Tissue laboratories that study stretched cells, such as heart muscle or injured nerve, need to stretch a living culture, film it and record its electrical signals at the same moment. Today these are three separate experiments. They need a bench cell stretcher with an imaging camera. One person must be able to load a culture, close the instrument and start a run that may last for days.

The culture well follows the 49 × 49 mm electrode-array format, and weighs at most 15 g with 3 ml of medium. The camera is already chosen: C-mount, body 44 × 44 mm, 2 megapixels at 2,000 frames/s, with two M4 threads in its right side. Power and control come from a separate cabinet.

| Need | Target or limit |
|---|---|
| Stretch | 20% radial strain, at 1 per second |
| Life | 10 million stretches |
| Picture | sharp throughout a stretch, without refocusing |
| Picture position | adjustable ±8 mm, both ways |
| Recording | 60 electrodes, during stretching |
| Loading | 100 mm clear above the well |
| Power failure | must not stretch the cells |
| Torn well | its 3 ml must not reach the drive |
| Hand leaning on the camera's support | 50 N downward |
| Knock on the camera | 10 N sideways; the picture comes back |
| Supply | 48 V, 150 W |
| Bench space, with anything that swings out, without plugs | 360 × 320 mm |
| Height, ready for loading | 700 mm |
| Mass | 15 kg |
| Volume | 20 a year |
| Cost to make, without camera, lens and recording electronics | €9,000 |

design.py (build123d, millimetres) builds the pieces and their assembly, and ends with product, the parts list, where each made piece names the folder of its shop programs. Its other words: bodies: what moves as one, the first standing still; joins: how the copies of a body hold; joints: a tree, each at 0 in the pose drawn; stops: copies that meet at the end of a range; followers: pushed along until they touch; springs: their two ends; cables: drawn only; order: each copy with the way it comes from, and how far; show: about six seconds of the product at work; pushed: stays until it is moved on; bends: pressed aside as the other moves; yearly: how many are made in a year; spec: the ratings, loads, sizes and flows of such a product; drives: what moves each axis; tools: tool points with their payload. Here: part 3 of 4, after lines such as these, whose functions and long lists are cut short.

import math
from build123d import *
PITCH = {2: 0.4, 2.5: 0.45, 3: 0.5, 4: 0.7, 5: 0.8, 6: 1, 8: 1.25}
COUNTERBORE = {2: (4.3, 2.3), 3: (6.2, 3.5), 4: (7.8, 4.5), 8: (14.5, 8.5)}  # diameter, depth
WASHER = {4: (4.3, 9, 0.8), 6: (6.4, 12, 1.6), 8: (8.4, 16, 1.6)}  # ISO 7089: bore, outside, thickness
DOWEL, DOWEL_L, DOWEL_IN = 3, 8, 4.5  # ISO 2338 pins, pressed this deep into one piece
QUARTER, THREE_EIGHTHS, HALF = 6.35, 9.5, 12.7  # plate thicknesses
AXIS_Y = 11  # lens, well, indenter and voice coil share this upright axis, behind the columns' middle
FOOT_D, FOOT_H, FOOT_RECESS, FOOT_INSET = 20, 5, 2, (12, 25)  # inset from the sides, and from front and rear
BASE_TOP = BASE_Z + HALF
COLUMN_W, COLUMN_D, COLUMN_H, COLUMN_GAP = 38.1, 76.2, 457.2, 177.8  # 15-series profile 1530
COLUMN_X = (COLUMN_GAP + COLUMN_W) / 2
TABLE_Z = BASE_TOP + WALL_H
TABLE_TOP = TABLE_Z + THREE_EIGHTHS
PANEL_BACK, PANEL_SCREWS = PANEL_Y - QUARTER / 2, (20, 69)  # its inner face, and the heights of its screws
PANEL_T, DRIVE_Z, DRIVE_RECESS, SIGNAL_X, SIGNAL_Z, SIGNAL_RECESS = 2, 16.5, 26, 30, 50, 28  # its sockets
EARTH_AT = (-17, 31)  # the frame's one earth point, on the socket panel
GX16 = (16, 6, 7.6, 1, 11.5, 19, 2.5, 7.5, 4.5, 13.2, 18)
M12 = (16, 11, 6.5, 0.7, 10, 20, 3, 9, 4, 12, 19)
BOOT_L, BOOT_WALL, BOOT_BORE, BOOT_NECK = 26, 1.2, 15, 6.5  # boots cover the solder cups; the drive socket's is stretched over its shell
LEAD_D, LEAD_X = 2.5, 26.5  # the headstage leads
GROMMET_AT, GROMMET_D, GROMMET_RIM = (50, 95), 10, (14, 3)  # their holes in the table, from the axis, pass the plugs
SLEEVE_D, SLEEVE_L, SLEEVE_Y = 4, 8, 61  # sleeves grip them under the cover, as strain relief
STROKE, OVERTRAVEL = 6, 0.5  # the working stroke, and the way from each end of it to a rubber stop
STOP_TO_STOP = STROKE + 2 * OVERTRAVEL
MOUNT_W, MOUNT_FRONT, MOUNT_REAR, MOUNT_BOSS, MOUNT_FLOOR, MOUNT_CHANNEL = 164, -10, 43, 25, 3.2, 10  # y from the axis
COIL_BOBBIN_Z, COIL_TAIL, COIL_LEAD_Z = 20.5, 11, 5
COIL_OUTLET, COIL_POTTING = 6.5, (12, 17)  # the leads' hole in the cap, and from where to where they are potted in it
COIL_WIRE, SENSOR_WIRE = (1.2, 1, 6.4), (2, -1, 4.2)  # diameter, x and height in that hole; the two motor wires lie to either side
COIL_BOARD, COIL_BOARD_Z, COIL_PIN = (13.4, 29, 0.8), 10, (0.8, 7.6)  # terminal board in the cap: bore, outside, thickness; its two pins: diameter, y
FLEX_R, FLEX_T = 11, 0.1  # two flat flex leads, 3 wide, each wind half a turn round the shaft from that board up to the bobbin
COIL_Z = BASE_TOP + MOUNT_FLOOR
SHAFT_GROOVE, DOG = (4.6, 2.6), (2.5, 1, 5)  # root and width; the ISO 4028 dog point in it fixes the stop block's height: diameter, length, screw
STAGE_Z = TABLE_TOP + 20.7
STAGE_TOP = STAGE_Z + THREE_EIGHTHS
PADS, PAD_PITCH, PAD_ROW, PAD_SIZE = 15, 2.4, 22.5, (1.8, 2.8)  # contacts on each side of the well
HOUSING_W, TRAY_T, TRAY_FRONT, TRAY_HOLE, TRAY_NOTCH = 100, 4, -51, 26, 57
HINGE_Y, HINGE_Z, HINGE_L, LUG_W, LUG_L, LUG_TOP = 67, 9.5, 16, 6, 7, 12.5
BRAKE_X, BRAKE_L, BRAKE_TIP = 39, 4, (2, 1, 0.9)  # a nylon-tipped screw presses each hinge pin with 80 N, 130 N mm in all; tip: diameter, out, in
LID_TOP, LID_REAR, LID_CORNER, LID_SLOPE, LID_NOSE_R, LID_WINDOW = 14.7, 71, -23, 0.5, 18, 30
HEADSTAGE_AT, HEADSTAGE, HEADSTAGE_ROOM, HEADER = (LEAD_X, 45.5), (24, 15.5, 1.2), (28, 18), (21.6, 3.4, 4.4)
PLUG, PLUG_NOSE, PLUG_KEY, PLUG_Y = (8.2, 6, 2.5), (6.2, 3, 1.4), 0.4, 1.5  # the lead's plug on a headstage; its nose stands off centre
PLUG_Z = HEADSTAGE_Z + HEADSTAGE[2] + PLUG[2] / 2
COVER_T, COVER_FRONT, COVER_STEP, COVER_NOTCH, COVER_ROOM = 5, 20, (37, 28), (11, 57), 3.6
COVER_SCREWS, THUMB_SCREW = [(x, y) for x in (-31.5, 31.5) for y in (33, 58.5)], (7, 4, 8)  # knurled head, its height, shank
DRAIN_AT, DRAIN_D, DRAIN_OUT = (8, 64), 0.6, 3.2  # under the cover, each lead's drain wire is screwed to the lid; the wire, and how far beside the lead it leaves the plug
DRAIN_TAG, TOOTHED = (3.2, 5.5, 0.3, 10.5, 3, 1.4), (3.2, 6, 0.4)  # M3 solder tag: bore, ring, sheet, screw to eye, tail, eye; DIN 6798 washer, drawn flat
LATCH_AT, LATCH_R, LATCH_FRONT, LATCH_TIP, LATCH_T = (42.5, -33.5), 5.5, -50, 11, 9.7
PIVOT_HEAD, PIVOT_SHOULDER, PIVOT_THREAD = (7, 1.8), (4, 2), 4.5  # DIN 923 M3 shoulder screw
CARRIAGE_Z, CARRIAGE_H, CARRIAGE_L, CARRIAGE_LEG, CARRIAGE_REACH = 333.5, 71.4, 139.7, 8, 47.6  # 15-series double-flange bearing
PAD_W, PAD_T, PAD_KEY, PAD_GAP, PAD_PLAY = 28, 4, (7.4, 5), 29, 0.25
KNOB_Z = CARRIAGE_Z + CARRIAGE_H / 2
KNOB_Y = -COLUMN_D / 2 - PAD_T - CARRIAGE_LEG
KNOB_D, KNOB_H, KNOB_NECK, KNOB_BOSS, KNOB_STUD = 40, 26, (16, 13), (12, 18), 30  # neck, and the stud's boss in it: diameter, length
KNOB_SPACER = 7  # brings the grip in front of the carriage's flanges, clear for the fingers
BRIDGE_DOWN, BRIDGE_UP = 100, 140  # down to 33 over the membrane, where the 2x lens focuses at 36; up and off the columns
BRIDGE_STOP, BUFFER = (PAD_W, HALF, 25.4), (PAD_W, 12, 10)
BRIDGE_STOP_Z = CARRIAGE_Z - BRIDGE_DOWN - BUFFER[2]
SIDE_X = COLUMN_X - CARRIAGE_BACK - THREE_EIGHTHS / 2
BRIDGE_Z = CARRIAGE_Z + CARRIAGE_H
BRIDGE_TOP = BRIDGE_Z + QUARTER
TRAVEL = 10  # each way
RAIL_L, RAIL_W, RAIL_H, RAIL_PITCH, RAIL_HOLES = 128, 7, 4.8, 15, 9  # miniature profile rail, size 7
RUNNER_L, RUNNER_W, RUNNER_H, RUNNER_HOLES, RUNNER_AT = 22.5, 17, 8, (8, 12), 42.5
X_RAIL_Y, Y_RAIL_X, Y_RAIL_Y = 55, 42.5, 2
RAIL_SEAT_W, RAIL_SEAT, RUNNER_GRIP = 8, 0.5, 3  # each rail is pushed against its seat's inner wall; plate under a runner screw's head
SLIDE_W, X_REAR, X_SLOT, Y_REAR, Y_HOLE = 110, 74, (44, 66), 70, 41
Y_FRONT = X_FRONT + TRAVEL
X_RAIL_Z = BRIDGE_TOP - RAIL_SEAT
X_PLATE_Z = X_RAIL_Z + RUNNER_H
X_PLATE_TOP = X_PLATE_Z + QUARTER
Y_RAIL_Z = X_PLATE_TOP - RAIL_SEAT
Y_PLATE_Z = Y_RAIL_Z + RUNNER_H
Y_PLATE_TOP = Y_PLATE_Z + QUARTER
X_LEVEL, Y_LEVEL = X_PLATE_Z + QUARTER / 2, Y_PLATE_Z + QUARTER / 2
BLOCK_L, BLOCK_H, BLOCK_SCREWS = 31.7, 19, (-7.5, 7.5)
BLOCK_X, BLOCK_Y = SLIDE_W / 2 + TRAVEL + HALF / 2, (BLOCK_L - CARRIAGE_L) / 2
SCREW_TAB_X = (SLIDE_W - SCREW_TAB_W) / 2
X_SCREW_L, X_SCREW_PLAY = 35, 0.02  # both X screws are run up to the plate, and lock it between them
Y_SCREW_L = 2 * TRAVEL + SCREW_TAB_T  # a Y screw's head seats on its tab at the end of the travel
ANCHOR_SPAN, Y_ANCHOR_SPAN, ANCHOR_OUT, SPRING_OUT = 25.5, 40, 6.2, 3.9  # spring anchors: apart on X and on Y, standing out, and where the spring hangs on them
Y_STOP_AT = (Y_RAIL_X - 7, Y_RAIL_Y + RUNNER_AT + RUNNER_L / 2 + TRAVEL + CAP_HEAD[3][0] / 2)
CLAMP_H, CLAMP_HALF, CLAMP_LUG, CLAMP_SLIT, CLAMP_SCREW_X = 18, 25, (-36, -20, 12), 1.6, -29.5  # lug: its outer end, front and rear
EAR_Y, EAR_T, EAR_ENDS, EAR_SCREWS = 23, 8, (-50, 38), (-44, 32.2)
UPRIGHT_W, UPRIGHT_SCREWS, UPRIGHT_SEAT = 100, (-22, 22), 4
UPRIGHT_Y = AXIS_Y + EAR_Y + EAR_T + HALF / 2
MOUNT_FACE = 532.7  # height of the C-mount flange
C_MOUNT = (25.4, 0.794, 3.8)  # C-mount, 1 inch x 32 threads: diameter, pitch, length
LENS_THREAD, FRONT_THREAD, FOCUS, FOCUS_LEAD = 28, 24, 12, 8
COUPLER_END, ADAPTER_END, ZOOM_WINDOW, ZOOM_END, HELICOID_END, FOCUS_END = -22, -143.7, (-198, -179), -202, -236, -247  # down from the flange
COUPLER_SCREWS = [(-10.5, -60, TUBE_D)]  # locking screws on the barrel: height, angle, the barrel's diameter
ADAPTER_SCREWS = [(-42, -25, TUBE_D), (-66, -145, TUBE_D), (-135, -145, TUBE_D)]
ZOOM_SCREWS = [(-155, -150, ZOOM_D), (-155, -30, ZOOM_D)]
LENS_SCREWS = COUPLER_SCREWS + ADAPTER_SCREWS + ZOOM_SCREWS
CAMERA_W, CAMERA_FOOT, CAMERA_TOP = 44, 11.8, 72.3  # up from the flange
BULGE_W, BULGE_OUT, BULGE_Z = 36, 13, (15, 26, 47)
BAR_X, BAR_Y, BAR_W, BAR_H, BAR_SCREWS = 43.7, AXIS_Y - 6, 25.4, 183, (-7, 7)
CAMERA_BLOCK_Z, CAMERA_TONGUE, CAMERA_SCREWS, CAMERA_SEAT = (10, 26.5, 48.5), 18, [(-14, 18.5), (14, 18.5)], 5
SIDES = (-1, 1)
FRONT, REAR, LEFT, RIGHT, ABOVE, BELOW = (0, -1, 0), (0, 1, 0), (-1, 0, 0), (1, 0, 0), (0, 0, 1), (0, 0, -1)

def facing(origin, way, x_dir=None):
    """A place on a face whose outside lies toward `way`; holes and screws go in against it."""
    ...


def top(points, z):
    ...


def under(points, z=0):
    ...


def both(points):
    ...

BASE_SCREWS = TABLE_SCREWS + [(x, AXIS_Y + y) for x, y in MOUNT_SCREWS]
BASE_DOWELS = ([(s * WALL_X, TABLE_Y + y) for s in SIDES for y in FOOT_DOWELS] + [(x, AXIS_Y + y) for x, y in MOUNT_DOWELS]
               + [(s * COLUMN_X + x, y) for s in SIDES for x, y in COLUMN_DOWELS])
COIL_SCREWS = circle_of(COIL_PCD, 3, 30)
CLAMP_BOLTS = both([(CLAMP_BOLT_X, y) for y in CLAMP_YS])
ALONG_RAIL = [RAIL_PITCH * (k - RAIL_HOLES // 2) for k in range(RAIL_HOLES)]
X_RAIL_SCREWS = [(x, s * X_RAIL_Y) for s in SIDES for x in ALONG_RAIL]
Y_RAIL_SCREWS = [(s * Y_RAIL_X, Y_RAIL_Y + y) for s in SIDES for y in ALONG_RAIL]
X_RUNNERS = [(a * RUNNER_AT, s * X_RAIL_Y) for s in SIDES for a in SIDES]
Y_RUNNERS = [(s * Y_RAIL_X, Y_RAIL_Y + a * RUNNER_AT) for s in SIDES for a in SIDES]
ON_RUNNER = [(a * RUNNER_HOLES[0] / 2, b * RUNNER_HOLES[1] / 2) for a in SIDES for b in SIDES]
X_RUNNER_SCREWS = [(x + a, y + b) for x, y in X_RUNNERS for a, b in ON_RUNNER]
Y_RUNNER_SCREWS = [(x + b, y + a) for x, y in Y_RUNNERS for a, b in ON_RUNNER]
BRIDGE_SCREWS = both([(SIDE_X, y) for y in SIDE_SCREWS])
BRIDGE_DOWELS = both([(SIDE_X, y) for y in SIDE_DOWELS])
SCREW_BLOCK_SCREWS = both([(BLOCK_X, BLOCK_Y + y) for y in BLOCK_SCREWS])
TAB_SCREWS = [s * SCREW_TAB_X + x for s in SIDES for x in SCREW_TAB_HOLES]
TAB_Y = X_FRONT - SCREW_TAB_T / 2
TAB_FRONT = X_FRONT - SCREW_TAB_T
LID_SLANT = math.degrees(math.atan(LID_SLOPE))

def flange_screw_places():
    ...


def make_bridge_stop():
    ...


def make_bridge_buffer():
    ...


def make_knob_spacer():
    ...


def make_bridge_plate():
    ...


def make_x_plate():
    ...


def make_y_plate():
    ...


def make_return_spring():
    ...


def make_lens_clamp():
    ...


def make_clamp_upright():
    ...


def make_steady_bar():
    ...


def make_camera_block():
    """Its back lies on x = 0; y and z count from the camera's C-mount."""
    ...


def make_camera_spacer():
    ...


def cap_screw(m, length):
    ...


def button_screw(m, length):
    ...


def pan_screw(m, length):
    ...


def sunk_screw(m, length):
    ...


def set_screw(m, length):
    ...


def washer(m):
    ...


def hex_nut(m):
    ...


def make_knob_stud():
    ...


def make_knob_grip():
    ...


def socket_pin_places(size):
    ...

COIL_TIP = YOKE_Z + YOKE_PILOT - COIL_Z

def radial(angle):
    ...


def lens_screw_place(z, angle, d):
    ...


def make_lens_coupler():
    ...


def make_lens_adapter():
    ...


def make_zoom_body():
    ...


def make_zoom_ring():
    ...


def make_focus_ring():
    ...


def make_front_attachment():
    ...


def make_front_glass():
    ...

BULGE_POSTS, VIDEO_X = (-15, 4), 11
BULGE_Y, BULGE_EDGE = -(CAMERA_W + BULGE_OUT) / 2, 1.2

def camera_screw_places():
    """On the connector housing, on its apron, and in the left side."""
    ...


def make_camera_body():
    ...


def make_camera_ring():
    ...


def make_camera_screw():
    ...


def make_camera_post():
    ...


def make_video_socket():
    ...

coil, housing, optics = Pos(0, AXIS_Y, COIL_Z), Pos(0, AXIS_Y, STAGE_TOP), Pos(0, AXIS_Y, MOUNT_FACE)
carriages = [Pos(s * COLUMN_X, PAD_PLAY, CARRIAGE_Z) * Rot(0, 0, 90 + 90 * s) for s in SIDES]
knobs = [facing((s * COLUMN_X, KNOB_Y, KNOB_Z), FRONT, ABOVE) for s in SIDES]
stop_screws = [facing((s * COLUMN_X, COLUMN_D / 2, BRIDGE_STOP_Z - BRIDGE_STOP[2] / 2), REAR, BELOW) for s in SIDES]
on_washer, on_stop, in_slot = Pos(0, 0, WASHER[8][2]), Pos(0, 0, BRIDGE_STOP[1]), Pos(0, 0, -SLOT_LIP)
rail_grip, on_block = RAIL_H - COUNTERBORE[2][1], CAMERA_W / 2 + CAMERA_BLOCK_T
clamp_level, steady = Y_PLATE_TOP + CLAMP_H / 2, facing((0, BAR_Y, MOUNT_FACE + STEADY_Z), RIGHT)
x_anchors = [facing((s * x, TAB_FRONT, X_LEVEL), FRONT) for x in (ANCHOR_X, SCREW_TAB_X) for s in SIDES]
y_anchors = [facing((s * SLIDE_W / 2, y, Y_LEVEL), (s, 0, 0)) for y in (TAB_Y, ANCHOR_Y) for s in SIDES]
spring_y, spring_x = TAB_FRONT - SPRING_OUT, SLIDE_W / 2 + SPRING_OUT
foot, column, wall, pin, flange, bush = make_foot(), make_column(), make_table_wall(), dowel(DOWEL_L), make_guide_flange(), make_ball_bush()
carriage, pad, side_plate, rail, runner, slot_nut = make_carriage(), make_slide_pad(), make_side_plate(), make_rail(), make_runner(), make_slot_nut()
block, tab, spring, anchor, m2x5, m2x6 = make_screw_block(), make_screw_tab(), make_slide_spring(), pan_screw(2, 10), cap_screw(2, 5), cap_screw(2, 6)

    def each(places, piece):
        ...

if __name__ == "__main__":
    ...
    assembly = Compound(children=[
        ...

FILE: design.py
        *each([Pos(0, -PAD_PLAY) * c * p for c in carriages for p in flange_screw_places()], pan_screw(6, 16)),  # Carriage screw
        *each(knobs, make_knob_spacer()),  # Knob spacer
        *each([p * Pos(0, 0, KNOB_SPACER) for p in knobs], make_knob_stud()),  # Knob stud
        *each([p * Pos(0, 0, KNOB_SPACER) for p in knobs], make_knob_grip()),  # Knob grip
        *each([p * Pos(0, 0, -CARRIAGE_LEG - PAD_T) * in_slot * Rot(0, 0, 180) for p in knobs], slot_nut),  # Lock nut
        *each(top(both([(COLUMN_X, COLUMN_D / 2)]), BRIDGE_STOP_Z), make_bridge_stop()),  # Bridge stop
        *each(top(both([(COLUMN_X, COLUMN_D / 2 + BRIDGE_STOP[1] - BUFFER[1] / 2)]), BRIDGE_STOP_Z), make_bridge_buffer()),  # Bridge buffer
        *each([p * in_slot for p in stop_screws], slot_nut),  # Bridge stop nut
        *each([p * on_stop for p in stop_screws], washer(8)),  # Bridge stop washer
        *each([p * on_stop * on_washer for p in stop_screws], cap_screw(8, 25)),  # Bridge stop screw
        *each(top(both([(SIDE_X, 0)]), CARRIAGE_Z), side_plate),  # Side plate
        *each(top(BRIDGE_DOWELS, BRIDGE_Z - DOWEL_IN), pin),  # Bridge dowel
        Pos(0, 0, BRIDGE_Z) * make_bridge_plate(),  # Bridge plate-1
        *each(top(BRIDGE_SCREWS, BRIDGE_TOP), washer(4)),  # Bridge washer
        *each(top(BRIDGE_SCREWS, BRIDGE_TOP + WASHER[4][2]), cap_screw(4, 16)),  # Bridge screw
        *each([Pos(0, s * X_RAIL_Y, X_RAIL_Z) for s in SIDES], rail),  # X rail
        *each(top(X_RAIL_SCREWS, X_RAIL_Z + rail_grip), m2x6),  # X rail screw
        *each(top(X_RUNNERS, X_RAIL_Z), runner),  # X runner
        Pos(0, 0, X_PLATE_Z) * make_x_plate(),  # X plate-1
        *each(top(X_RUNNER_SCREWS, X_PLATE_Z + RUNNER_GRIP), m2x5),  # X runner screw
        *each([Pos(s * BLOCK_X, BLOCK_Y, BRIDGE_TOP) * Rot(0, 0, 90 - 90 * s) for s in SIDES], block),  # Screw block
        *each(top(SCREW_BLOCK_SCREWS, BRIDGE_TOP + BLOCK_H - COUNTERBORE[3][1]), cap_screw(3, 20)),  # Block screw
        *each([facing((s * (SLIDE_W / 2 + X_SCREW_PLAY + X_SCREW_L), BLOCK_Y, X_LEVEL), (s, 0, 0)) for s in SIDES], pan_screw(4, X_SCREW_L)),  # X adjusting screw
        *each([Pos(s * Y_RAIL_X, Y_RAIL_Y, Y_RAIL_Z) * Rot(0, 0, 90) for s in SIDES], rail),  # Y rail
        *each(top(Y_RAIL_SCREWS, Y_RAIL_Z + rail_grip), m2x6),  # Y rail screw
        *each([p * Rot(0, 0, 90) for p in top(Y_RUNNERS, Y_RAIL_Z)], runner),  # Y runner
        *each(top(both([Y_STOP_AT]), X_PLATE_TOP), cap_screw(3, 6)),  # Y stop screw
        Pos(0, 0, Y_PLATE_Z) * make_y_plate(),  # Y plate-1
        *each(top(Y_RUNNER_SCREWS, Y_PLATE_Z + RUNNER_GRIP), m2x5),  # Y runner screw
        *each(top(both([(SCREW_TAB_X, TAB_Y)]), X_PLATE_Z), tab),  # Screw tab
        *each([facing((x, TAB_FRONT, X_LEVEL), FRONT) for x in TAB_SCREWS], button_screw(3, 10)),  # Tab screw
        *each([facing((s * SCREW_TAB_X, Y_FRONT - Y_SCREW_L, Y_LEVEL), FRONT) for s in SIDES], pan_screw(4, Y_SCREW_L)),  # Y adjusting screw
        *each([p * Pos(0, 0, ANCHOR_OUT) for p in x_anchors], anchor),  # X anchor
        *each([p * Pos(0, 0, ANCHOR_OUT) for p in y_anchors], anchor),  # Y anchor
        *each(x_anchors + y_anchors, hex_nut(2)),  # Anchor nut
        *each([facing((s * (SCREW_TAB_X + 1), spring_y, X_LEVEL), (s, 0, 0)) for s in SIDES], spring),  # Slide spring
        *each([facing((s * spring_x, TAB_Y + 1, Y_LEVEL), REAR) for s in SIDES], make_return_spring()),  # Return spring

        Pos(0, UPRIGHT_Y, Y_PLATE_TOP) * make_clamp_upright(),  # Clamp upright-1
        *each(top([(x, UPRIGHT_Y) for x in UPRIGHT_SCREWS], Y_PLATE_TOP + CLAMP_H - UPRIGHT_SEAT), cap_screw(4, 20)),  # Upright screw
        Pos(0, AXIS_Y, Y_PLATE_TOP) * make_lens_clamp(),  # Lens clamp-1
        *each([facing((x, AXIS_Y + EAR_Y, clamp_level), FRONT) for x in EAR_SCREWS], cap_screw(4, 16)),  # Ear screw
        facing((CLAMP_SCREW_X, AXIS_Y + CLAMP_LUG[1] + 9, clamp_level), FRONT) * cap_screw(4, 20),  # Lens clamp screw-1
        Pos(BAR_X, BAR_Y, Y_PLATE_TOP) * make_steady_bar(),  # Steady bar-1
        *each(under([(BAR_X, BAR_Y + y) for y in BAR_SCREWS], Y_PLATE_Z), sunk_screw(3, 12)),  # Bar screw
        optics * make_lens_coupler(),  # Lens coupler-1
        optics * make_lens_adapter(),  # Lens adapter-1
        *each([optics * lens_screw_place(*p) for p in LENS_SCREWS], set_screw(3, 3)),  # Lens set screw
        optics * make_zoom_body(),  # Zoom body-1
        optics * make_zoom_ring(),  # Zoom ring-1
        optics * make_focus_ring(),  # Focus ring-1
        optics * make_front_attachment(),  # Front attachment-1
        optics * make_front_glass(),  # Front glass-1
        optics * make_camera_body(),  # Camera body-1
        optics * make_camera_ring(),  # Camera ring-1
        *each([optics * p for p in camera_screw_places()], make_camera_screw()),  # Camera screw
        *each([optics * Pos(x, BULGE_Y, BULGE_Z[2]) for x in BULGE_POSTS], make_camera_post()),  # Camera post
        optics * Pos(VIDEO_X, BULGE_Y, BULGE_Z[2]) * make_video_socket(),  # Video socket-1
        optics * Pos(CAMERA_W / 2, 0, 0) * make_camera_block(),  # Camera block-1
        *each([optics * facing((on_block - CAMERA_SEAT, y, z), RIGHT) for y, z in CAMERA_SCREWS], cap_screw(4, 12)),  # Camera block screw
        Pos(on_block, 0, 0) * steady * make_camera_spacer(),  # Camera spacer-1
        Pos(BAR_X + QUARTER / 2, 0, 0) * steady * washer(6),  # Steady washer-1
        Pos(BAR_X + QUARTER / 2 + WASHER[6][2], 0, 0) * steady * cap_screw(6, 25),  # Steady screw-1
    ])


# ================================================================ product
ALUMINIUM, PROFILE, STAINLESS = "aluminium 6061-T6", "aluminium 6063-T6", "stainless steel 304"
BLACK, BRIGHT, STEEL, BLACK_STEEL = "black anodised", "aluminium", "stainless steel", "blackened steel"
VOICE_COIL = "housed voice coil actuator 35 x 60 with Hall position sensor, 9 mm stroke, 48 V, 3.2 A, 14 N/A, 6 ohm, with internal flex leads for 100 million strokes and potted flying leads"
ZOOM_LENS = "zoom lens body 0.7x to 4.5x with 12 mm fine focus"
CAMERA = "high-speed camera 44 x 44 x 65, 2 MP, 2000 frames/s, C-mount"
STAR_KNOB = "star knob M8 x 30, 40 across, 26 high, plastic with steel stud"
GUIDE_RAIL = "profile rail with two carriages, miniature 7, 128 long, 0.98 kN"
SLOT_NUT = "T-slot nut for profile, slot 8, M8, drop-in with ball, steel"
FRONT_LENS = "2x front lens attachment"
DRIVE_SOCKET = "GX aviation connector, 16 mm panel socket, 7 pins, 125 V, 4 A"
SIGNAL_SOCKET = "circular connector M12 A, 17 pins, panel, rear mount, 30 V, 1.5 A, with moulded boot and screened 16-core lead, its screen and drain wire on the shell"
HINGE_BRAKE = "set screw with nylon tip M4 x 4, socket 2"
PIN_STRIP = "spring pin strip, 15 gold pins at 2.4 mm, 0.6 N each"  # 60 pins hold the well down with 36 N, against the membrane's 10 N


def made(name, material, finish, **more):
    return {name: dict(folder=name.lower().replace(" ", "_"), material=material, finish=finish, **more)}


def bought(name, sold_as, finish=STEEL, **more):
    return {name: dict(bought=sold_as, finish=finish, **more)}


def thread(male, d, pitch, start, end):
    return {"male": male, "d": d, "pitch": pitch, "from": list(start), "to": list(end)}


def along_z(male, d, pitch, z0, z1, x=0, y=0):
    return thread(male, d, pitch, (x, y, z0), (x, y, z1))


def lens_screw_threads(screws):
    places = [lens_screw_place(*p) for p in screws]
    return [thread(False, 3, PITCH[3], place.position, (place * Pos(0, 0, -3.5)).position) for place in places]


def socket_pieces(name, sold_as, size, pitch, grams):
    shell, insert, pins, nut = grams
    return (bought(f"{name} shell", sold_as, "nickel", material="zinc alloy", grams=shell, threads=[along_z(True, size[0], pitch, 0, size[4])])
            | bought(f"{name} insert", sold_as, "black plastic", material="phenolic", grams=insert)
            | bought(f"{name} pins", sold_as, "brass", material="brass", grams=pins)
            | bought(f"{name} nut", sold_as, "nickel", material="brass", grams=nut, threads=[along_z(False, size[0], pitch, PANEL_T, PANEL_T + 2)]))


pieces = {}
for name in ("Base plate", "Table wall", "Socket panel", "Table", "Actuator mount", "Stage", "Tray", "Clamp block", "Lid", "Headstage cover", "Left latch", "Right latch",
             "Bridge stop", "Side plate", "Bridge plate", "Y plate", "Lens clamp", "Clamp upright", "Camera block", "Camera spacer"):
    pieces |= made(name, ALUMINIUM, BLACK)
pieces["Stage"]["threads"] = [along_z(False, 5, PITCH[5], 0, THREE_EIGHTHS, *p) for p in CLAMP_BOLTS]
for name in ("Yoke", "Guide flange", "Stop block", "X plate", "Screw block", "Screw tab", "Steady bar"):
    pieces |= made(name, ALUMINIUM, BRIGHT)
for name, sold_as in {
        "Column screw": "ISO4762 M8x25", "Base screw": "ISO4762 M3x16", "Table screw": "ISO7380 M3x16", "Panel screw": "ISO7380 M3x12", "Earth screw": "ISO4762 M3x6", "Actuator screw": "ISO10642 M3x8",
        "Yoke screw": "ISO4762 M3x16", "Post screw": "ISO4762 M4x10", "Lower post screw": "ISO4762 M4x10", "Indenter screw": "ISO4762 M3x8", "Shaft screw": "ISO7380 M4x8",
        "Clamp bolt": "ISO4762 M5x25", "Clamp nut": "ISO4032 M5", "Wave washer": "DIN137 M4", "Drain screw": "ISO7380 M3x6",
        "Carriage screw": "ISO7045 M6x16", "Bridge stop washer": "ISO7089 M8", "Bridge stop screw": "ISO4762 M8x25",
        "Bridge screw": "ISO4762 M4x16", "Bridge washer": "ISO7089 M4", "X rail screw": "ISO4762 M2x6", "X runner screw": "ISO4762 M2x5", "Y rail screw": "ISO4762 M2x6", "Y runner screw": "ISO4762 M2x5",
        "Block screw": "ISO4762 M3x20", "X adjusting screw": f"ISO7045 M4x{X_SCREW_L}", "Y adjusting screw": f"ISO7045 M4x{Y_SCREW_L}", "Y stop screw": "ISO4762 M3x6",
        "Tab screw": "ISO7380 M3x10", "X anchor": "ISO7045 M2x10", "Y anchor": "ISO7045 M2x10", "Anchor nut": "ISO4032 M2", "Upright screw": "ISO4762 M4x20", "Ear screw": "ISO4762 M4x16",
        "Bar screw": "ISO10642 M3x12", "Lens set screw": "ISO4026 M3x3", "Steady washer": "ISO7089 M6", "Hinge pin": f"ISO2338 3x{HINGE_L}",
        **dict.fromkeys(("Base dowel", "Table dowel", "Tray dowel", "Bridge dowel"), f"ISO2338 3x{DOWEL_L}")}.items():
    pieces |= bought(name, sold_as)
for name, sold_as in {"Flange screw": "ISO4762 M3x8", "Stage set screw": "ISO4026 M4x16", "Board screw": "ISO4762 M2.5x6", "Lens clamp screw": "ISO4762 M4x20",
                      "Camera block screw": "ISO4762 M4x12", "Steady screw": "ISO4762 M6x25"}.items():
    pieces |= bought(name, sold_as, BLACK_STEEL)
for name in ("X", "Y"):
    pieces |= bought(f"{name} rail", GUIDE_RAIL, "ground steel", material="stainless bearing steel", grams=28)
    pieces |= bought(f"{name} runner", GUIDE_RAIL, "#7d7468 steel", material="stainless bearing steel", grams=10, threads=[along_z(False, 2, PITCH[2], RUNNER_H, RUNNER_H - 2.5, *p) for p in ON_RUNNER])
for name in ("Lock nut", "Bridge stop nut"):
    pieces |= bought(name, SLOT_NUT, "zinc steel", material="mild steel", grams=12.6, threads=[along_z(False, 8, PITCH[8], 1.2, -6.4)])
pieces |= (
    made("Column", PROFILE, BLACK) | made("Carriage", PROFILE, BRIGHT) | made("Slide pad", "HDPE", "white plastic")
    | made("Drive post", "stainless steel 303", STEEL) | made("Knob spacer", "stainless steel 303", STEEL) | made("Guide shaft", "hardened shaft steel", "ground steel")
    | made("Balance spring", STAINLESS, STEEL) | made("Slide spring", STAINLESS, STEEL) | made("Return spring", STAINLESS, STEEL)
    | made("Stop washer", "rubber EPDM", "black rubber") | made("Bridge buffer", "rubber EPDM", "black rubber")
    | made("Indenter", "acetal (POM)", "black plastic") | made("Membrane", "silicone", "#d9b98a rubber", flexible=True) | made("Well ring", "PC", "clear")
    | made("Well board", "FR4", "green plastic") | made("Contact board", "FR4", "blue plastic")
    | bought("Latch screw", "DIN 923 slotted shoulder screw M3 x 2, A2", material="stainless steel", grams=0.9, threads=[along_z(True, 3, PITCH[3], 0, -PIVOT_THREAD)])
    | bought("Stop set screw", "ISO 4028 set screw with dog point M4 x 5, A2", material="stainless steel", grams=0.3, threads=[along_z(True, 4, PITCH[4], 0, DOG[1] - DOG[2])])
    | bought("Pad screw", "ISO 7046 countersunk screw with cross recess M4 x 16, A2", material="stainless steel", grams=1.8, threads=[along_z(True, 4, PITCH[4], -2.2, -16)])
    | bought("Cover screw", "knurled thumb screw M3 x 8, head 7 x 4, A2", material="stainless steel", grams=1.6, threads=[along_z(True, 3, PITCH[3], 0, -THUMB_SCREW[2])])
    | bought("Hinge brake", HINGE_BRAKE, BLACK_STEEL, material="steel, 45H", grams=0.17, threads=[along_z(True, 4, PITCH[4], BRAKE_TIP[1], BRAKE_L)])
    | bought("Hinge brake tip", HINGE_BRAKE, "white nylon", material="pa66", grams=0.007)
    | bought("Reference post", "solder-in terminal pin 3 x 9.5, tinned brass", "tin", material="brass", grams=0.6)
    | bought("Contact film", "anisotropic conductive adhesive film, 0.1 mm, from the roll", "#8a8d8f plastic", material="acrylic adhesive", grams=0.2)
    | bought("Foot", f"FOOT {FOOT_D}x{FOOT_H}", "black rubber")
    | bought("Ball bush", "linear ball bush 6 x 12 x 19, stainless, 206 N", "ground steel", material="stainless bearing steel", grams=8)
    | socket_pieces("Drive socket", DRIVE_SOCKET, GX16, 1, (9.6, 1, 0.7, 1.2)) | socket_pieces("Signal socket", SIGNAL_SOCKET, M12, 1.5, (13, 2, 1.2, 1.9))
    | bought("Drive socket boot", "push-on insulating boot for a 16 mm socket", "black rubber", material="rubber CR", grams=1.5)
    | bought("Signal socket boot", SIGNAL_SOCKET, "black rubber", material="TPU", grams=1.2)
    | bought("Lead grommet", f"slit cable grommet for a {GROMMET_D} mm hole and a {LEAD_D} mm cable", "black rubber", material="rubber EPDM", grams=1.1)
    | bought("Lead sleeve", f"cable sleeve {LEAD_D} x {SLEEVE_D} x {SLEEVE_L}, silicone", "black rubber", material="silicone", grams=0.08)
    | bought("Lead plug", "nano strip plug, 16 pins, keyed, potted on its lead", "black plastic", material="LCP", grams=0.3)
    | bought("Earth tag", "crimp ring terminal M3, bare, 0.5-1.5 mm2", "tin", material="copper", grams=0.5)
    | bought("Drain tag", "solder tag M3, straight", "tin", material="brass, tinned", grams=0.105)
    | bought("Drain washer", "DIN 6798 A serrated lock washer M3, A2", material="stainless steel", grams=0.06)
    | bought("Spring pin strip", PIN_STRIP, "black plastic", material="PPS-GF40", grams=0.27) | bought("Spring pin", PIN_STRIP, "gold", material="brass", grams=0.02)
    | bought("Headstage socket", "board socket 2 x 17, 1.27 mm, keyed", "black plastic", material="PA6-GF30", grams=0.6)
    | bought("Headstage", "32-channel recording and stimulation headstage, 3.3 V and +-7 V, 30 kS/s, 16-pin socket", "green plastic", material="FR4", grams=1.4)
    | bought("Voice coil cap", VOICE_COIL, BLACK, material="aluminium", grams=21, threads=[along_z(False, 3, PITCH[3], 0, 6, *p) for p in COIL_SCREWS])
    | bought("Voice coil cup", VOICE_COIL, "nickel", material="mild steel", grams=107) | bought("Voice coil magnet", VOICE_COIL, "nickel", material="neodymium", grams=28)
    | bought("Voice coil pole", VOICE_COIL, "nickel", material="mild steel", grams=22) | bought("Voice coil end pole", VOICE_COIL, "nickel", material="mild steel", grams=14.5)
    | bought("Voice coil bush", VOICE_COIL, "bronze", material="bronze", grams=1.8)
    | bought("Voice coil sensor", VOICE_COIL, "green plastic", material="FR4", grams=0.3) | bought("Voice coil bobbin", VOICE_COIL, "black plastic", material="PPS-GF40", grams=5.4)
    | bought("Voice coil terminal board", VOICE_COIL, "green plastic", material="FR4", grams=0.8) | bought("Voice coil terminal", VOICE_COIL, "tin", material="brass", grams=0.02)
    | bought("Voice coil potting", VOICE_COIL, "black plastic", material="epoxy", grams=0.2)
    | bought("Voice coil winding", VOICE_COIL, "copper", material="copper", grams=17)
    | bought("Voice coil shaft", VOICE_COIL, STEEL, material="stainless steel", grams=13, threads=[along_z(False, 3, PITCH[3], COIL_TIP, COIL_TIP - 9)])
    | bought("Knob stud", STAR_KNOB, "zinc steel", material="mild steel", grams=26, threads=[along_z(True, 8, PITCH[8], 0, -KNOB_STUD)])
    | bought("Knob grip", STAR_KNOB, "black plastic", material="PA6-GF30", grams=18)
    | bought("Lens coupler", "C-mount coupler for zoom lens adapters", BLACK, material="aluminium", grams=45,
             threads=[along_z(True, *C_MOUNT[:2], 0, C_MOUNT[2]), along_z(False, LENS_THREAD, 0.75, COUPLER_END, COUPLER_END + 8), *lens_screw_threads(COUPLER_SCREWS)])
    | bought("Lens adapter", "1x adjustable adapter tube for zoom lenses", BLACK, material="aluminium", grams=170,
             threads=[along_z(True, LENS_THREAD, 0.75, COUPLER_END, COUPLER_END + 7), along_z(False, LENS_THREAD, 0.75, ADAPTER_END, ADAPTER_END + 8), *lens_screw_threads(ADAPTER_SCREWS)])
    | bought("Zoom body", ZOOM_LENS, BLACK, material="aluminium", grams=140,
             threads=[along_z(True, LENS_THREAD, 0.75, ADAPTER_END, ADAPTER_END + 7), along_z(True, LENS_THREAD, FOCUS_LEAD, ZOOM_END, HELICOID_END), *lens_screw_threads(ZOOM_SCREWS)])
    | bought("Zoom ring", ZOOM_LENS, "#2a2c2e paint", material="aluminium", grams=14)
    | bought("Focus ring", ZOOM_LENS, BLACK, material="aluminium", grams=48,
             threads=[along_z(False, LENS_THREAD, FOCUS_LEAD, ZOOM_END, HELICOID_END), along_z(False, FRONT_THREAD, 0.5, FOCUS_END, FOCUS_END + 5)])
    | bought("Front attachment", FRONT_LENS, BLACK, material="aluminium", grams=6, threads=[along_z(True, FRONT_THREAD, 0.5, FOCUS_END, FOCUS_END + 4)])
    | bought("Front glass", FRONT_LENS, "clear", material="glass", grams=3)
    | bought("Camera body", CAMERA, "#24282b paint", material="aluminium", grams=200,
             threads=[thread(False, 4, PITCH[4], (CAMERA_W / 2, y, z), (CAMERA_W / 2 - 5.5, y, z)) for y, z in CAMERA_SCREWS])
    | bought("Camera ring", CAMERA, "#4a4742 paint", material="aluminium", grams=13, threads=[along_z(False, *C_MOUNT[:2], 0, 6.3)])
    | bought("Camera screw", CAMERA, material="stainless steel", grams=0.09) | bought("Camera post", CAMERA, material="stainless steel", grams=0.4)
    | bought("Video socket", CAMERA, "gold", material="brass", grams=1.5))


def n(name, *numbers):
    """Copies of a piece: n("Foot", 4) gives the first four, n("Foot", 2, 3) the second to the third."""
    first, last = numbers if len(numbers) == 2 else (1, *numbers)
    return [f"{name}-{k}" for k in range(first, last + 1)]


def one(*names):
    return [f"{name}-1" for name in names]


def put(copies, way=None, travel=None):
    step = {"put": [copies] if isinstance(copies, str) else copies}
    return step | ({"from": list(way), "travel": travel} if way else {})


def group(name, *steps):
    return {"group": name, "steps": list(steps)}


def joint(name, kind, on, at, axis, span, **more):
    return {"name": name, "type": kind, "on": on, "moves": name, "at": list(at), "axis": list(axis), "range": list(span), **more}


TURNS = round(360 * TRAVEL / PITCH[4])  # degrees of an adjusting screw for the travel to one side
# The knobs and the X and Y screws have their working ranges; turned further out, they leave their threads
KNOB_TURN, LATCH_SWING, LID_SWING = 120, 90, 110
LOOSE = {"left lock": KNOB_TURN, "right lock": KNOB_TURN}
UNLATCHED = {"left latch": 60, "right latch": 60}
coil_fixed = one("Voice coil cap", "Voice coil cup", "Voice coil pole", "Voice coil end pole", "Voice coil sensor", "Voice coil terminal board", "Voice coil potting")
coil_fixed += n("Voice coil magnet", 2) + n("Voice coil bush", 2) + n("Voice coil terminal", 2)
coil_moving = one("Voice coil shaft", "Voice coil bobbin") + n("Voice coil winding", 2)
camera_unit = one("Camera body", "Camera ring", "Video socket") + n("Camera screw", 6) + n("Camera post", 2)

bodies = {
    "frame": one("Base plate"),
    "stretch": coil_moving + one("Yoke", "Yoke screw", "Stage", "Tray", "Membrane", "Contact film", "Well board", "Well ring") + n("Stop washer", 2, 3)
    + [c for name in ("Drive post", "Post screw", "Lower post screw", "Guide shaft", "Shaft screw", "Stage set screw", "Stop block", "Stop set screw", "Tray dowel", "Hinge pin") for c in n(name, 2)]
    + n("Clamp block", 4) + n("Clamp bolt", 4) + n("Clamp nut", 4),
    "lid": one("Lid", "Contact board", "Headstage cover") + n("Board screw", 4) + n("Spring pin strip", 4) + n("Spring pin", 4 * PADS)
    + n("Headstage socket", 2) + n("Headstage", 2) + n("Lead plug", 2) + n("Lead sleeve", 2) + n("Cover screw", 4) + n("Reference post", 2) + n("Hinge brake", 2) + n("Hinge brake tip", 2)
    + n("Drain washer", 2) + n("Drain tag", 2) + n("Drain screw", 2),
    "left latch": ["Left latch-1", "Latch screw-1", "Wave washer-1"],
    "right latch": ["Right latch-1", "Latch screw-2", "Wave washer-2"],
    "bridge": one("Bridge plate") + n("Carriage", 2) + n("Slide pad", 8) + n("Pad screw", 16) + n("Carriage screw", 8) + n("Knob spacer", 2) + n("Lock nut", 2) + n("Side plate", 2)
    + n("Bridge dowel", 4) + n("Bridge washer", 6) + n("Bridge screw", 6) + n("X rail", 2) + n("X rail screw", len(X_RAIL_SCREWS)) + n("Screw block", 2) + n("Block screw", 4) + n("X anchor", 2) + n("Anchor nut", 2) + n("Slide spring", 2),
    "left lock": ["Knob stud-1", "Knob grip-1"],
    "right lock": ["Knob stud-2", "Knob grip-2"],
    "left x screw": ["X adjusting screw-1"],
    "right x screw": ["X adjusting screw-2"],
    "camera x": one("X plate") + n("X runner", 4) + n("X runner screw", 16) + n("Y rail", 2) + n("Y rail screw", len(Y_RAIL_SCREWS)) + n("Y stop screw", 2) + n("Screw tab", 2) + n("Tab screw", 4)
    + n("X anchor", 3, 4) + n("Y anchor", 2) + n("Anchor nut", 3, 6) + n("Return spring", 2),
    "left y screw": ["Y adjusting screw-1"],
    "right y screw": ["Y adjusting screw-2"],
    "camera y": one("Y plate", "Clamp upright", "Lens clamp", "Lens clamp screw", "Steady bar", "Lens coupler", "Lens adapter", "Zoom body", "Camera block", "Camera spacer", "Steady washer", "Steady screw")
    + camera_unit + n("Y runner", 4) + n("Y runner screw", 16) + n("Y anchor", 3, 4) + n("Anchor nut", 7, 8) + n("Upright screw", 2) + n("Ear screw", 2) + n("Bar screw", 2) + n("Lens set screw", len(LENS_SCREWS)) + n("Camera block screw", 2),
    "zoom": one("Zoom ring"),
    "focus": one("Focus ring", "Front attachment", "Front glass"),
}

joints = [
    joint("stretch", "slide", "frame", (0, AXIS_Y, STAGE_Z), ABOVE, (-STOP_TO_STOP, 0)),
    joint("left latch", "hinge", "stretch", (-LATCH_AT[0], AXIS_Y + LATCH_AT[1], STAGE_TOP + TRAY_T), BELOW, (0, LATCH_SWING), holds_by=["Wave washer-1", "Tray-1"]),
    joint("right latch", "hinge", "stretch", (LATCH_AT[0], AXIS_Y + LATCH_AT[1], STAGE_TOP + TRAY_T), ABOVE, (0, LATCH_SWING), holds_by=["Wave washer-2", "Tray-1"]),
    joint("lid", "hinge", "stretch", (0, AXIS_Y + HINGE_Y, STAGE_TOP + HINGE_Z), LEFT, (0, LID_SWING), after=UNLATCHED, holds_by=["Hinge brake tip-1", "Hinge pin-1"]),
    joint("bridge", "slide", "frame", (0, 0, KNOB_Z), ABOVE, (-BRIDGE_DOWN, BRIDGE_UP), after=LOOSE, comes_out=True, holds_by=["Lock nut-1", "Column-1"]),
    joint("left lock", "screw", "bridge", (-COLUMN_X, KNOB_Y, KNOB_Z), FRONT, (0, KNOB_TURN), pitch=PITCH[8]),
    joint("right lock", "screw", "bridge", (COLUMN_X, KNOB_Y, KNOB_Z), FRONT, (0, KNOB_TURN), pitch=PITCH[8]),
    joint("left x screw", "screw", "bridge", (-BLOCK_X, BLOCK_Y, X_LEVEL), RIGHT, (-TURNS, TURNS), pitch=PITCH[4], after={"right x screw": TURNS}),
    joint("right x screw", "screw", "bridge", (BLOCK_X, BLOCK_Y, X_LEVEL), RIGHT, (-TURNS, TURNS), pitch=PITCH[4], after={"left x screw": -TURNS}),
    joint("camera x", "slide", "bridge", (0, 0, X_PLATE_Z), RIGHT, (-TRAVEL, TRAVEL)),
    joint("left y screw", "screw", "camera x", (-SCREW_TAB_X, TAB_Y, Y_LEVEL), REAR, (-TURNS, TURNS), pitch=PITCH[4], after={"right y screw": -TURNS}),
    joint("right y screw", "screw", "camera x", (SCREW_TAB_X, TAB_Y, Y_LEVEL), REAR, (-TURNS, TURNS), pitch=PITCH[4], after={"left y screw": -TURNS}),
    joint("camera y", "slide", "camera x", (0, AXIS_Y, Y_PLATE_Z), REAR, (-TRAVEL, TRAVEL)),
    # The lens cells that the two rings shift are not drawn; the focus ring and the attachment make the 12 mm themselves
    joint("zoom", "hinge", "camera y", (0, AXIS_Y, MOUNT_FACE + ZOOM_WINDOW[1]), BELOW, (0, 180), holds_by=["Zoom ring-1", "Zoom body-1"]),
    joint("focus", "screw", "camera y", (0, AXIS_Y, MOUNT_FACE + ZOOM_END), BELOW, (0, 360 * FOCUS / FOCUS_LEAD), pitch=FOCUS_LEAD, holds_by=["Focus ring-1", "Zoom body-1"]),
]

# Every screw on the moving stage, and the latch screws, go in with medium thread locker. The latches' pivots and ramps are greased.
# The membrane is plasma-treated and bonded to the primed ring with silicone adhesive; that seam holds the medium.
# Outside the ring the contact film bonds it to the well board; the spring pins bear right over the 60 joints, and keep them pressed.
# It is the pins' tails that are soldered, in plated holes of the contact board; strips and sockets are drawn without tails
joins = (
    [[pin, "Base plate-1", "press"] for pin in n("Base dowel", len(BASE_DOWELS))] + [[foot, "Base plate-1", "glue"] for foot in n("Foot", 4)]
    + [[f"Table dowel-{k + 1}", f"Table wall-{k // 2 + 1}", "press"] for k in range(4)] + [[f"Bridge dowel-{k + 1}", f"Side plate-{k // 2 + 1}", "press"] for k in range(4)]
    + [[pin, "Stage-1", "press"] for pin in n("Tray dowel", 2)] + [[pin, "Tray-1", "press"] for pin in n("Hinge pin", 2)] + [[grommet, "Table-1", "press"] for grommet in n("Lead grommet", 2)]
    + [[f"Ball bush-{k}", f"Guide flange-{k}", "glue"] for k in (1, 2)] + [[f"Bridge buffer-{k}", f"Bridge stop-{k}", "glue"] for k in (1, 2)]
    + [[f"Stop washer-{k + 1}", f"Stop block-{k}", "glue"] for k in (1, 2)]
    + [[f"Headstage-{k}", f"Headstage socket-{k}", "press"] for k in (1, 2)] + [[f"Lead plug-{k}", f"Headstage-{k}", "press"] for k in (1, 2)]
    + [[f"{name} {inner}-{k}", f"{name} {outer}-{k}", "press"] for name, k in (("Drive socket", 1), ("Signal socket", 1), ("Signal socket", 2)) for inner, outer in (("pins", "insert"), ("insert", "shell"))]
    + [["Drive socket shell-1", "Drive socket boot-1", "press"]]
    + [[part, "Contact board-1", "solder"] for part in n("Spring pin strip", 4) + n("Headstage socket", 2) + n("Reference post", 2)]
    + [[f"Spring pin-{k + 1}", f"Spring pin strip-{k // PADS + 1}", "press"] for k in range(4 * PADS)]
    + [["Stop washer-1", "Voice coil cup-1", "glue"], ["Lens clamp-1", "Lens adapter-1", "clamp"]]
    + [["Membrane-1", "Contact film-1", "glue"], ["Contact film-1", "Well board-1", "glue"], ["Well ring-1", "Well board-1", "glue"], ["Membrane-1", "Well ring-1", "glue"]])


def socket_unit(name, k, *more):
    return [f"{name} {part}-{k}" for part in ("shell", "insert", "pins", *more)]


def carriage_group(k, inward):
    pads, screws = n("Slide pad", 4 * k - 3, 4 * k), n("Pad screw", 8 * k - 7, 8 * k)
    legs = (FRONT, REAR) if k == 1 else (REAR, FRONT)
    outward = [-v for v in inward]
    return group(f"carriage {k}", put(f"Carriage-{k}"), put(pads, ABOVE, 80), put(screws[:2], legs[0], 20), put(screws[2:4], legs[1], 20), put(screws[4:], inward, 20),
                 put(f"Side plate-{k}", inward, 20), put(n("Carriage screw", 4 * k - 3, 4 * k), outward, 25), put(n("Bridge dowel", 2 * k - 1, 2 * k), ABOVE, 15),
                 put(f"Lock nut-{k}", REAR, 20), put(f"Knob spacer-{k}", FRONT, 10), put([f"Knob stud-{k}", f"Knob grip-{k}"], FRONT, 40))


def bridge_screw_steps(*numbers):
    return [put([f"Bridge {name}-{k}" for k in numbers], ABOVE, 20) for name in ("washer", "screw")]


def lens_screw_steps(screws):
    return [put(f"Lens set screw-{LENS_SCREWS.index(screw) + 1}", radial(screw[1]), 10) for screw in screws]


def anchor_steps():
    """Each anchor goes in with its lock nut already run on."""
    steps = []
    for k, (screw, way) in enumerate(zip(n("X anchor", 4) + n("Y anchor", 4), [FRONT] * 4 + [LEFT, RIGHT] * 2), 1):
        steps += [group(f"anchor {k}", put(screw), put(f"Anchor nut-{k}", [-v for v in way], 10)), put(f"@anchor {k}", way, 15)]
    return steps


def rail_steps(name, way):
    """Both rails with their runners, then the free screws, then the covered ones with the runners pushed toward the middle."""
    screws = list(zip(n(f"{name} rail screw", 2 * RAIL_HOLES), ALONG_RAIL * 2))
    covered = [screw for screw, at in screws if abs(abs(at) - RUNNER_AT) < RUNNER_L / 2 + 2]
    aside = {runner: [-27 * s * v for v in way] for runner, s in zip(n(f"{name} runner", 4), SIDES * 2)}
    return [*[put([f"{name} rail-{k}"] + n(f"{name} runner", 2 * k - 1, 2 * k), ABOVE, 15) for k in (1, 2)],
            put([screw for screw, _ in screws if screw not in covered], ABOVE, 15), put(covered, ABOVE, 15) | {"aside": aside}]


order = [
    put("Base plate-1"), put(n("Base dowel", len(BASE_DOWELS)), ABOVE, 15),
    group("yoke", put("Yoke-1"), put(n("Drive post", 2), ABOVE, 10), put(n("Lower post screw", 2), BELOW, 20)),
    group("actuator", put("Actuator mount-1"), put(coil_fixed + coil_moving, ABOVE, 20), put(n("Actuator screw", 3), BELOW, 15), put("Stop washer-1", ABOVE, 20),
          put("@yoke", ABOVE, 15), put("Yoke screw-1", ABOVE, 25)),
    put("@actuator", ABOVE, 20), put(n("Table wall", 2), ABOVE, 100), put(n("Base screw", len(BASE_SCREWS)), BELOW, 25), put(n("Table dowel", 4), ABOVE, 15),
    *[group(f"guide {k}", put(f"Guide flange-{k}"), put(f"Ball bush-{k}", BELOW, 25)) for k in (1, 2)],
    group("table", put("Table-1"), put("@guide 1", ABOVE, 25), put("@guide 2", ABOVE, 25), put(n("Flange screw", 8), ABOVE, 15), put("Indenter-1", ABOVE, 15), put(n("Indenter screw", 3), ABOVE, 40)),
    put("@table", ABOVE, 45), put(n("Table screw", 6), ABOVE, 25), put(n("Balance spring", 2), ABOVE, 35),
    group("stage", put("Stage-1"), put(n("Tray dowel", 2), ABOVE, 15), put(n("Guide shaft", 2), BELOW, 15), put(n("Shaft screw", 2), ABOVE, 15),
          put("Stage set screw-1", FRONT, 25), put("Stage set screw-2", REAR, 25)),
    put("@stage", ABOVE, 65), put(n("Post screw", 2), ABOVE, 20),
    *[group(f"stop {k}", put(f"Stop block-{k}"), put(f"Stop washer-{k + 1}", ABOVE, 10)) for k in (1, 2)],
    put("@stop 1", BELOW, 20), put("Stop set screw-1", FRONT, 10), put("@stop 2", BELOW, 20), put("Stop set screw-2", REAR, 10),
    group("panel", put("Socket panel-1"), put(socket_unit("Drive socket", 1), FRONT, 20), put("Drive socket boot-1", FRONT, 20), *[put(socket_unit("Signal socket", k, "boot"), FRONT, 20) for k in (1, 2)],
          put(["Drive socket nut-1"] + n("Signal socket nut", 2), REAR, 20), put("Earth tag-1", FRONT, 10), put("Earth screw-1", FRONT, 15)),
    put("@panel", REAR, 35), put(n("Panel screw", 4), REAR, 20), put(n("Lead grommet", 2), ABOVE, 15),
    group("well", put("Well board-1"), put("Contact film-1", BELOW, 10), put("Membrane-1", BELOW, 10), put("Well ring-1", ABOVE, 10)),
    group("contact board", put("Contact board-1"), *[put([f"Spring pin strip-{k + 1}"] + n("Spring pin", k * PADS + 1, (k + 1) * PADS), BELOW, 10) for k in range(4)],
          put(n("Headstage socket", 2), ABOVE, 10), put(n("Reference post", 2), ABOVE, 10)),
    group("lid", put("Lid-1"), put("@contact board", BELOW, 25), put(n("Board screw", 4), BELOW, 15), put(n("Headstage", 2), ABOVE, 10)),
    group("housing", put("Tray-1"), put("@well", ABOVE, 15), put("@lid", ABOVE, 25), put("Hinge pin-1", LEFT, 20), put("Hinge pin-2", RIGHT, 20),
          *[put([f"Hinge brake-{k}", f"Hinge brake tip-{k}"], BELOW, 12) for k in (1, 2)],
          put("Left latch-1", radial(-90 - LID_SLANT), 25), put("Right latch-1", radial(LID_SLANT - 90), 25), put(n("Wave washer", 2), BELOW, 10), put(n("Latch screw", 2), BELOW, 12)),
    put("@housing", ABOVE, 15), put(n("Clamp block", 4), ABOVE, 25),
    *[step for k in range(1, 5) for step in (group(f"bolt {k}", put(f"Clamp bolt-{k}"), put(f"Clamp nut-{k}", BELOW, 25)), put(f"@bolt {k}", ABOVE, 25))],
    put(n("Lead plug", 2), REAR, 30), put(n("Lead sleeve", 2), ABOVE, 10), put(n("Drain washer", 2), ABOVE, 10), put(n("Drain tag", 2), ABOVE, 10), put(n("Drain screw", 2), ABOVE, 12),
    put("Headstage cover-1", ABOVE, 15), put(n("Cover screw", 4), ABOVE, 15),
    put(n("Column", 2), ABOVE, 160), put(n("Column screw", 4), BELOW, 35), put(n("Foot", 4), BELOW, 10),
    *[group(f"buffer {k}", put(f"Bridge stop-{k}"), put(f"Bridge buffer-{k}", ABOVE, 10)) for k in (1, 2)],
    put(n("Bridge stop nut", 2), ABOVE, 290), put("@buffer 1", REAR, 10), put("@buffer 2", REAR, 10), put(n("Bridge stop washer", 2), REAR, 10), put(n("Bridge stop screw", 2), REAR, 30),
    carriage_group(1, RIGHT), carriage_group(2, LEFT),
    group("y slide", put("Y plate-1"), put("Steady bar-1", ABOVE, 10), put(n("Bar screw", 2), BELOW, 20)),
    group("bridge", put("Bridge plate-1"), put("@carriage 1", BELOW, 90), put("@carriage 2", BELOW, 90), *bridge_screw_steps(1, 2, 3, 5),
          *rail_steps("X", RIGHT),
          put("X plate-1", ABOVE, 15), put(n("X runner screw", 16), ABOVE, 12), put(n("Screw block", 2), ABOVE, 25), put(n("Block screw", 4), ABOVE, 25),
          *rail_steps("Y", REAR), put(n("Y stop screw", 2), ABOVE, 12),
          put("@y slide", ABOVE, 15), put(n("Y runner screw", 16), ABOVE, 12), put(n("Screw tab", 2), FRONT, 15), put(n("Tab screw", 4), FRONT, 15),
          put("X adjusting screw-1", LEFT, 40), put("X adjusting screw-2", RIGHT, 40), put(n("Y adjusting screw", 2), FRONT, 30),
          *anchor_steps(), put(n("Slide spring", 2), BELOW, 15), put(n("Return spring", 2), ABOVE, 25),
          put("Clamp upright-1", ABOVE, 15), put(n("Upright screw", 2), ABOVE, 25), put("Lens clamp-1", ABOVE, 25), put(n("Ear screw", 2), FRONT, 20)),
    # The bridge goes on with its right side loose on one screw. At mid travel, with a 0.25 feeler at each web pad and the knobs tight, that side is screwed fast.
    put("@bridge", ABOVE, 150), *bridge_screw_steps(4, 6),
    group("tube", put("Lens adapter-1"), put("Lens coupler-1", ABOVE, 15), *lens_screw_steps(COUPLER_SCREWS + ADAPTER_SCREWS)),
    put("@tube", BELOW, 160), put("Lens clamp screw-1", FRONT, 35),
    put(one("Zoom body", "Zoom ring", "Focus ring"), BELOW, 20), *lens_screw_steps(ZOOM_SCREWS), put(one("Front attachment", "Front glass"), BELOW, 15),
    group("camera", put(camera_unit), put("Camera block-1", RIGHT, 10), put(n("Camera block screw", 2), RIGHT, 20)),
    put("@camera") | {"path": [[0, 0, 5 * C_MOUNT[1]], [0, 0, 90]], "lead": C_MOUNT[1], "at": [0, AXIS_Y, MOUNT_FACE]},
    put("Camera spacer-1", FRONT, 30), put("Steady washer-1", RIGHT, 10), put("Steady screw-1", RIGHT, 30),
]


def cable(d, finish, *points):
    return {"d": d, "finish": finish, "through": [[body, list(at), list(way)] for body, at, way in points]}


def socket_cup(x, size, pin):
    """The solder cup of a rear socket's pin; -1 is the middle one."""
    u, v = socket_pin_places(size)[pin]
    return x - u, PANEL_BACK - size[7] - size[8], BASE_TOP + (DRIVE_Z if size is GX16 else SIGNAL_Z) + v


def into_socket(x, size, pin):
    """Through the boot's neck, where the wires lie close, and on to a pin's cup."""
    cup, middle = socket_cup(x, size, pin), socket_cup(x, size, -1)
    neck_x, _, neck_z = [(a + b) / 2 for a, b in zip(cup, middle)]
    return [("frame", (neck_x, PANEL_BACK - BOOT_L + along, neck_z), REAR) for along in (-2, 3)] + [("frame", cup, REAR)]


def actuator_lead(d, finish, start, x, z, pin):
    """From inside the voice coil's cap, through the potting and the mount's channel, up to the drive socket. Nothing of it moves."""
    return cable(d, finish, *start, ("frame", (x, AXIS_Y + COIL_POTTING[0], COIL_Z + z), REAR), ("frame", (x, AXIS_Y + MOUNT_REAR, COIL_Z + z), REAR), *into_socket(0, GX16, pin))


def coil_lead(s, finish, pin):
    d, x, z = COIL_WIRE
    return actuator_lead(d, finish, [("frame", (s * x, AXIS_Y + COIL_PIN[1] + COIL_PIN[0] / 2, COIL_Z + z), REAR)], s * x, z, pin)


def flex_lead(s):
    """The actuator's own: a flat half ring, 36 long, that lies across the stroke and only flattens as the bobbin sinks. Out of its plane it bends to R20 at the least: 0.09% in its copper."""
    return cable(FLEX_T, "#b8741a plastic", ("stretch", (s * FLEX_R, AXIS_Y, COIL_Z + COIL_BOBBIN_Z - FLEX_T / 2), (0, s, 0)),
                 ("frame", (-s * FLEX_R, AXIS_Y, COIL_Z + COIL_BOARD_Z + COIL_BOARD[2] + FLEX_T / 2), (0, -s, 0)))


def headstage_lead(s):
    """From its plug; gripped under the cover and in the grommet, and the bow between them takes the stroke and the lid's swing."""
    x, z, (hole_x, hole_y) = s * LEAD_X, STAGE_TOP + LID_TOP + COVER_ROOM / 2, (s * GROMMET_AT[0], AXIS_Y + GROMMET_AT[1])
    return cable(LEAD_D, "black rubber", ("lid", (x, AXIS_Y + HEADSTAGE_AT[1] + PLUG_Y + PLUG[1], STAGE_TOP + PLUG_Z), REAR),
                 ("lid", (x, AXIS_Y + SLEEVE_Y, z), REAR), ("lid", (x, AXIS_Y + LID_REAR, z), REAR),
                 ("frame", (hole_x, hole_y, TABLE_TOP + GROMMET_RIM[1] + 1), BELOW), ("frame", (hole_x, hole_y, TABLE_Z - 1), BELOW),
                 ("frame", (s * (GROMMET_AT[0] + 4), hole_y - 20, TABLE_Z - 28), FRONT), ("frame", (s * (SIGNAL_X + 12), hole_y - 34, BASE_TOP + SIGNAL_Z + 4), (-s, 0, 0)),
                 *into_socket(s * SIGNAL_X, M12, -1))

def drain_wire(s):
    """From the back of the plug, where the lead's screen ends, to the eye of its tag."""
    start = (s * (LEAD_X - DRAIN_OUT), AXIS_Y + HEADSTAGE_AT[1] + PLUG_Y + PLUG[1], STAGE_TOP + PLUG_Z)
    eye = (s * (DRAIN_AT[0] + DRAIN_TAG[3]), AXIS_Y + DRAIN_AT[1], STAGE_TOP + LID_TOP + TOOTHED[2] + DRAIN_TAG[2] + DRAIN_D / 2)
    return cable(DRAIN_D, "green plastic", ("lid", start, REAR), ("lid", eye, REAR))


# Supply, servo drive, fuse and stop button stand in a cabinet of their own; the stop button cuts the 48 V rail ahead of the drive.
# 48 V, 3.2 A peak, from the servo drive: drive socket pins 1 and 2 (4 A each), red and black 0.5 mm2 wires, to the terminals in the actuator's cap.
# From their board the actuator's two flex leads (polyimide, 3 x 0.035 rolled copper) go on to the two windings in series (14 N/A, 6 ohm).
# The rated 1.2 A make 9 W, and holding the whole stroke under 8 W; the heat leaves through cup, cap and mount into the base plate.
# 5 V, 20 mA, from the servo drive: drive socket pins 3 to 6 (supply, return, signal, shield), grey cable, to the Hall sensor; 12 bits over 6.5 mm give steps of 1.6 um.
# The stage parks on its upper stops, which are home; the way from there to the membrane's first touch is stored in the drive.
# Earth: drive socket pin 7, green wire, to the tag on the socket panel, the frame's one earth point.
# Threads, screw seats and the tag's seat are left bare, so panel, walls, table, base and actuator are one conductor.
# The two balance springs stand on bare seats in table and stage, each pressed with 7 N or more, and earth stage, posts and yoke (0.3 ohm).
# 3.3 V, 60 mA, +7 V and -7 V for stimulation, 10 mA each, ground and six LVDS pairs, from the isolated recording controller:
# one 17-pin socket and one black 16-core lead for each headstage.
# Screen: each lead's screen starts on its socket's shell, on a bare seat of the panel. Its drain wire ends in a tag that is screwed, over a serrated washer, to a bare seat on the lid.
# The cover is bonded to the lid by its four screws, on bare seats; the tray by the hinge pins, which the brakes press into the lid's bare bores.
# Electrodes: gold leads on the membrane, contact film, well board, 60 spring pins, contact board, two headstages of 30 channels each.
# The bath's reference and ground each have a post and a net of their own on the contact board, and touch no metal of the stand; that ground is poured round the tracks on both sides.
# All sockets are wired on the bench, and leave the panel with their leads once their nuts are off: nothing is soldered in the stand.
# The camera takes its 24 V, trigger and data at its own control and video sockets, straight from the cabinet; they are unplugged here.
earth_cup, earth_y = socket_cup(0, GX16, -1), PANEL_BACK - 1.7
cables = [
    coil_lead(1, "red plastic", 0), coil_lead(-1, "black plastic", 5), *[flex_lead(s) for s in SIDES],
    actuator_lead(SENSOR_WIRE[0], "grey plastic", [("frame", (-4.4, AXIS_Y + 3.5, COIL_Z + SENSOR_WIRE[2]), (0.45, 1, 0))], *SENSOR_WIRE[1:], 3),
    cable(1.5, "green plastic", ("frame", (EARTH_AT[0], earth_y, BASE_TOP + EARTH_AT[1] - 12), BELOW), ("frame", (EARTH_AT[0], earth_y - 12, earth_cup[2] - 6), FRONT),
          ("frame", (EARTH_AT[0] / 2, earth_y - 35, earth_cup[2]), RIGHT), *into_socket(0, GX16, -1)),
    *[headstage_lead(s) for s in SIDES], *[drain_wire(s) for s in SIDES]]

SLIDE_SCREWS = ("left x screw", "right x screw", "left y screw", "right y screw")
show = [
    {"move": UNLATCHED, "seconds": 0.3}, {"move": {"lid": 70}, "seconds": 0.5}, {"move": {"lid": 0}, "seconds": 0.5},
    {"move": {"left latch": 0, "right latch": 0, **LOOSE}, "seconds": 0.3}, {"move": {"bridge": -95}, "seconds": 0.8},
    {"move": {**dict.fromkeys(LOOSE, 0), **dict.fromkeys(SLIDE_SCREWS, 3600)}, "seconds": 0.7},
    {"move": {**dict.fromkeys(SLIDE_SCREWS, 0), "zoom": 150, "focus": 90}, "seconds": 0.8},
    *[{"move": {"stretch": depth}, "seconds": 0.4} for depth in (-OVERTRAVEL - STROKE, -OVERTRAVEL) * 3]]
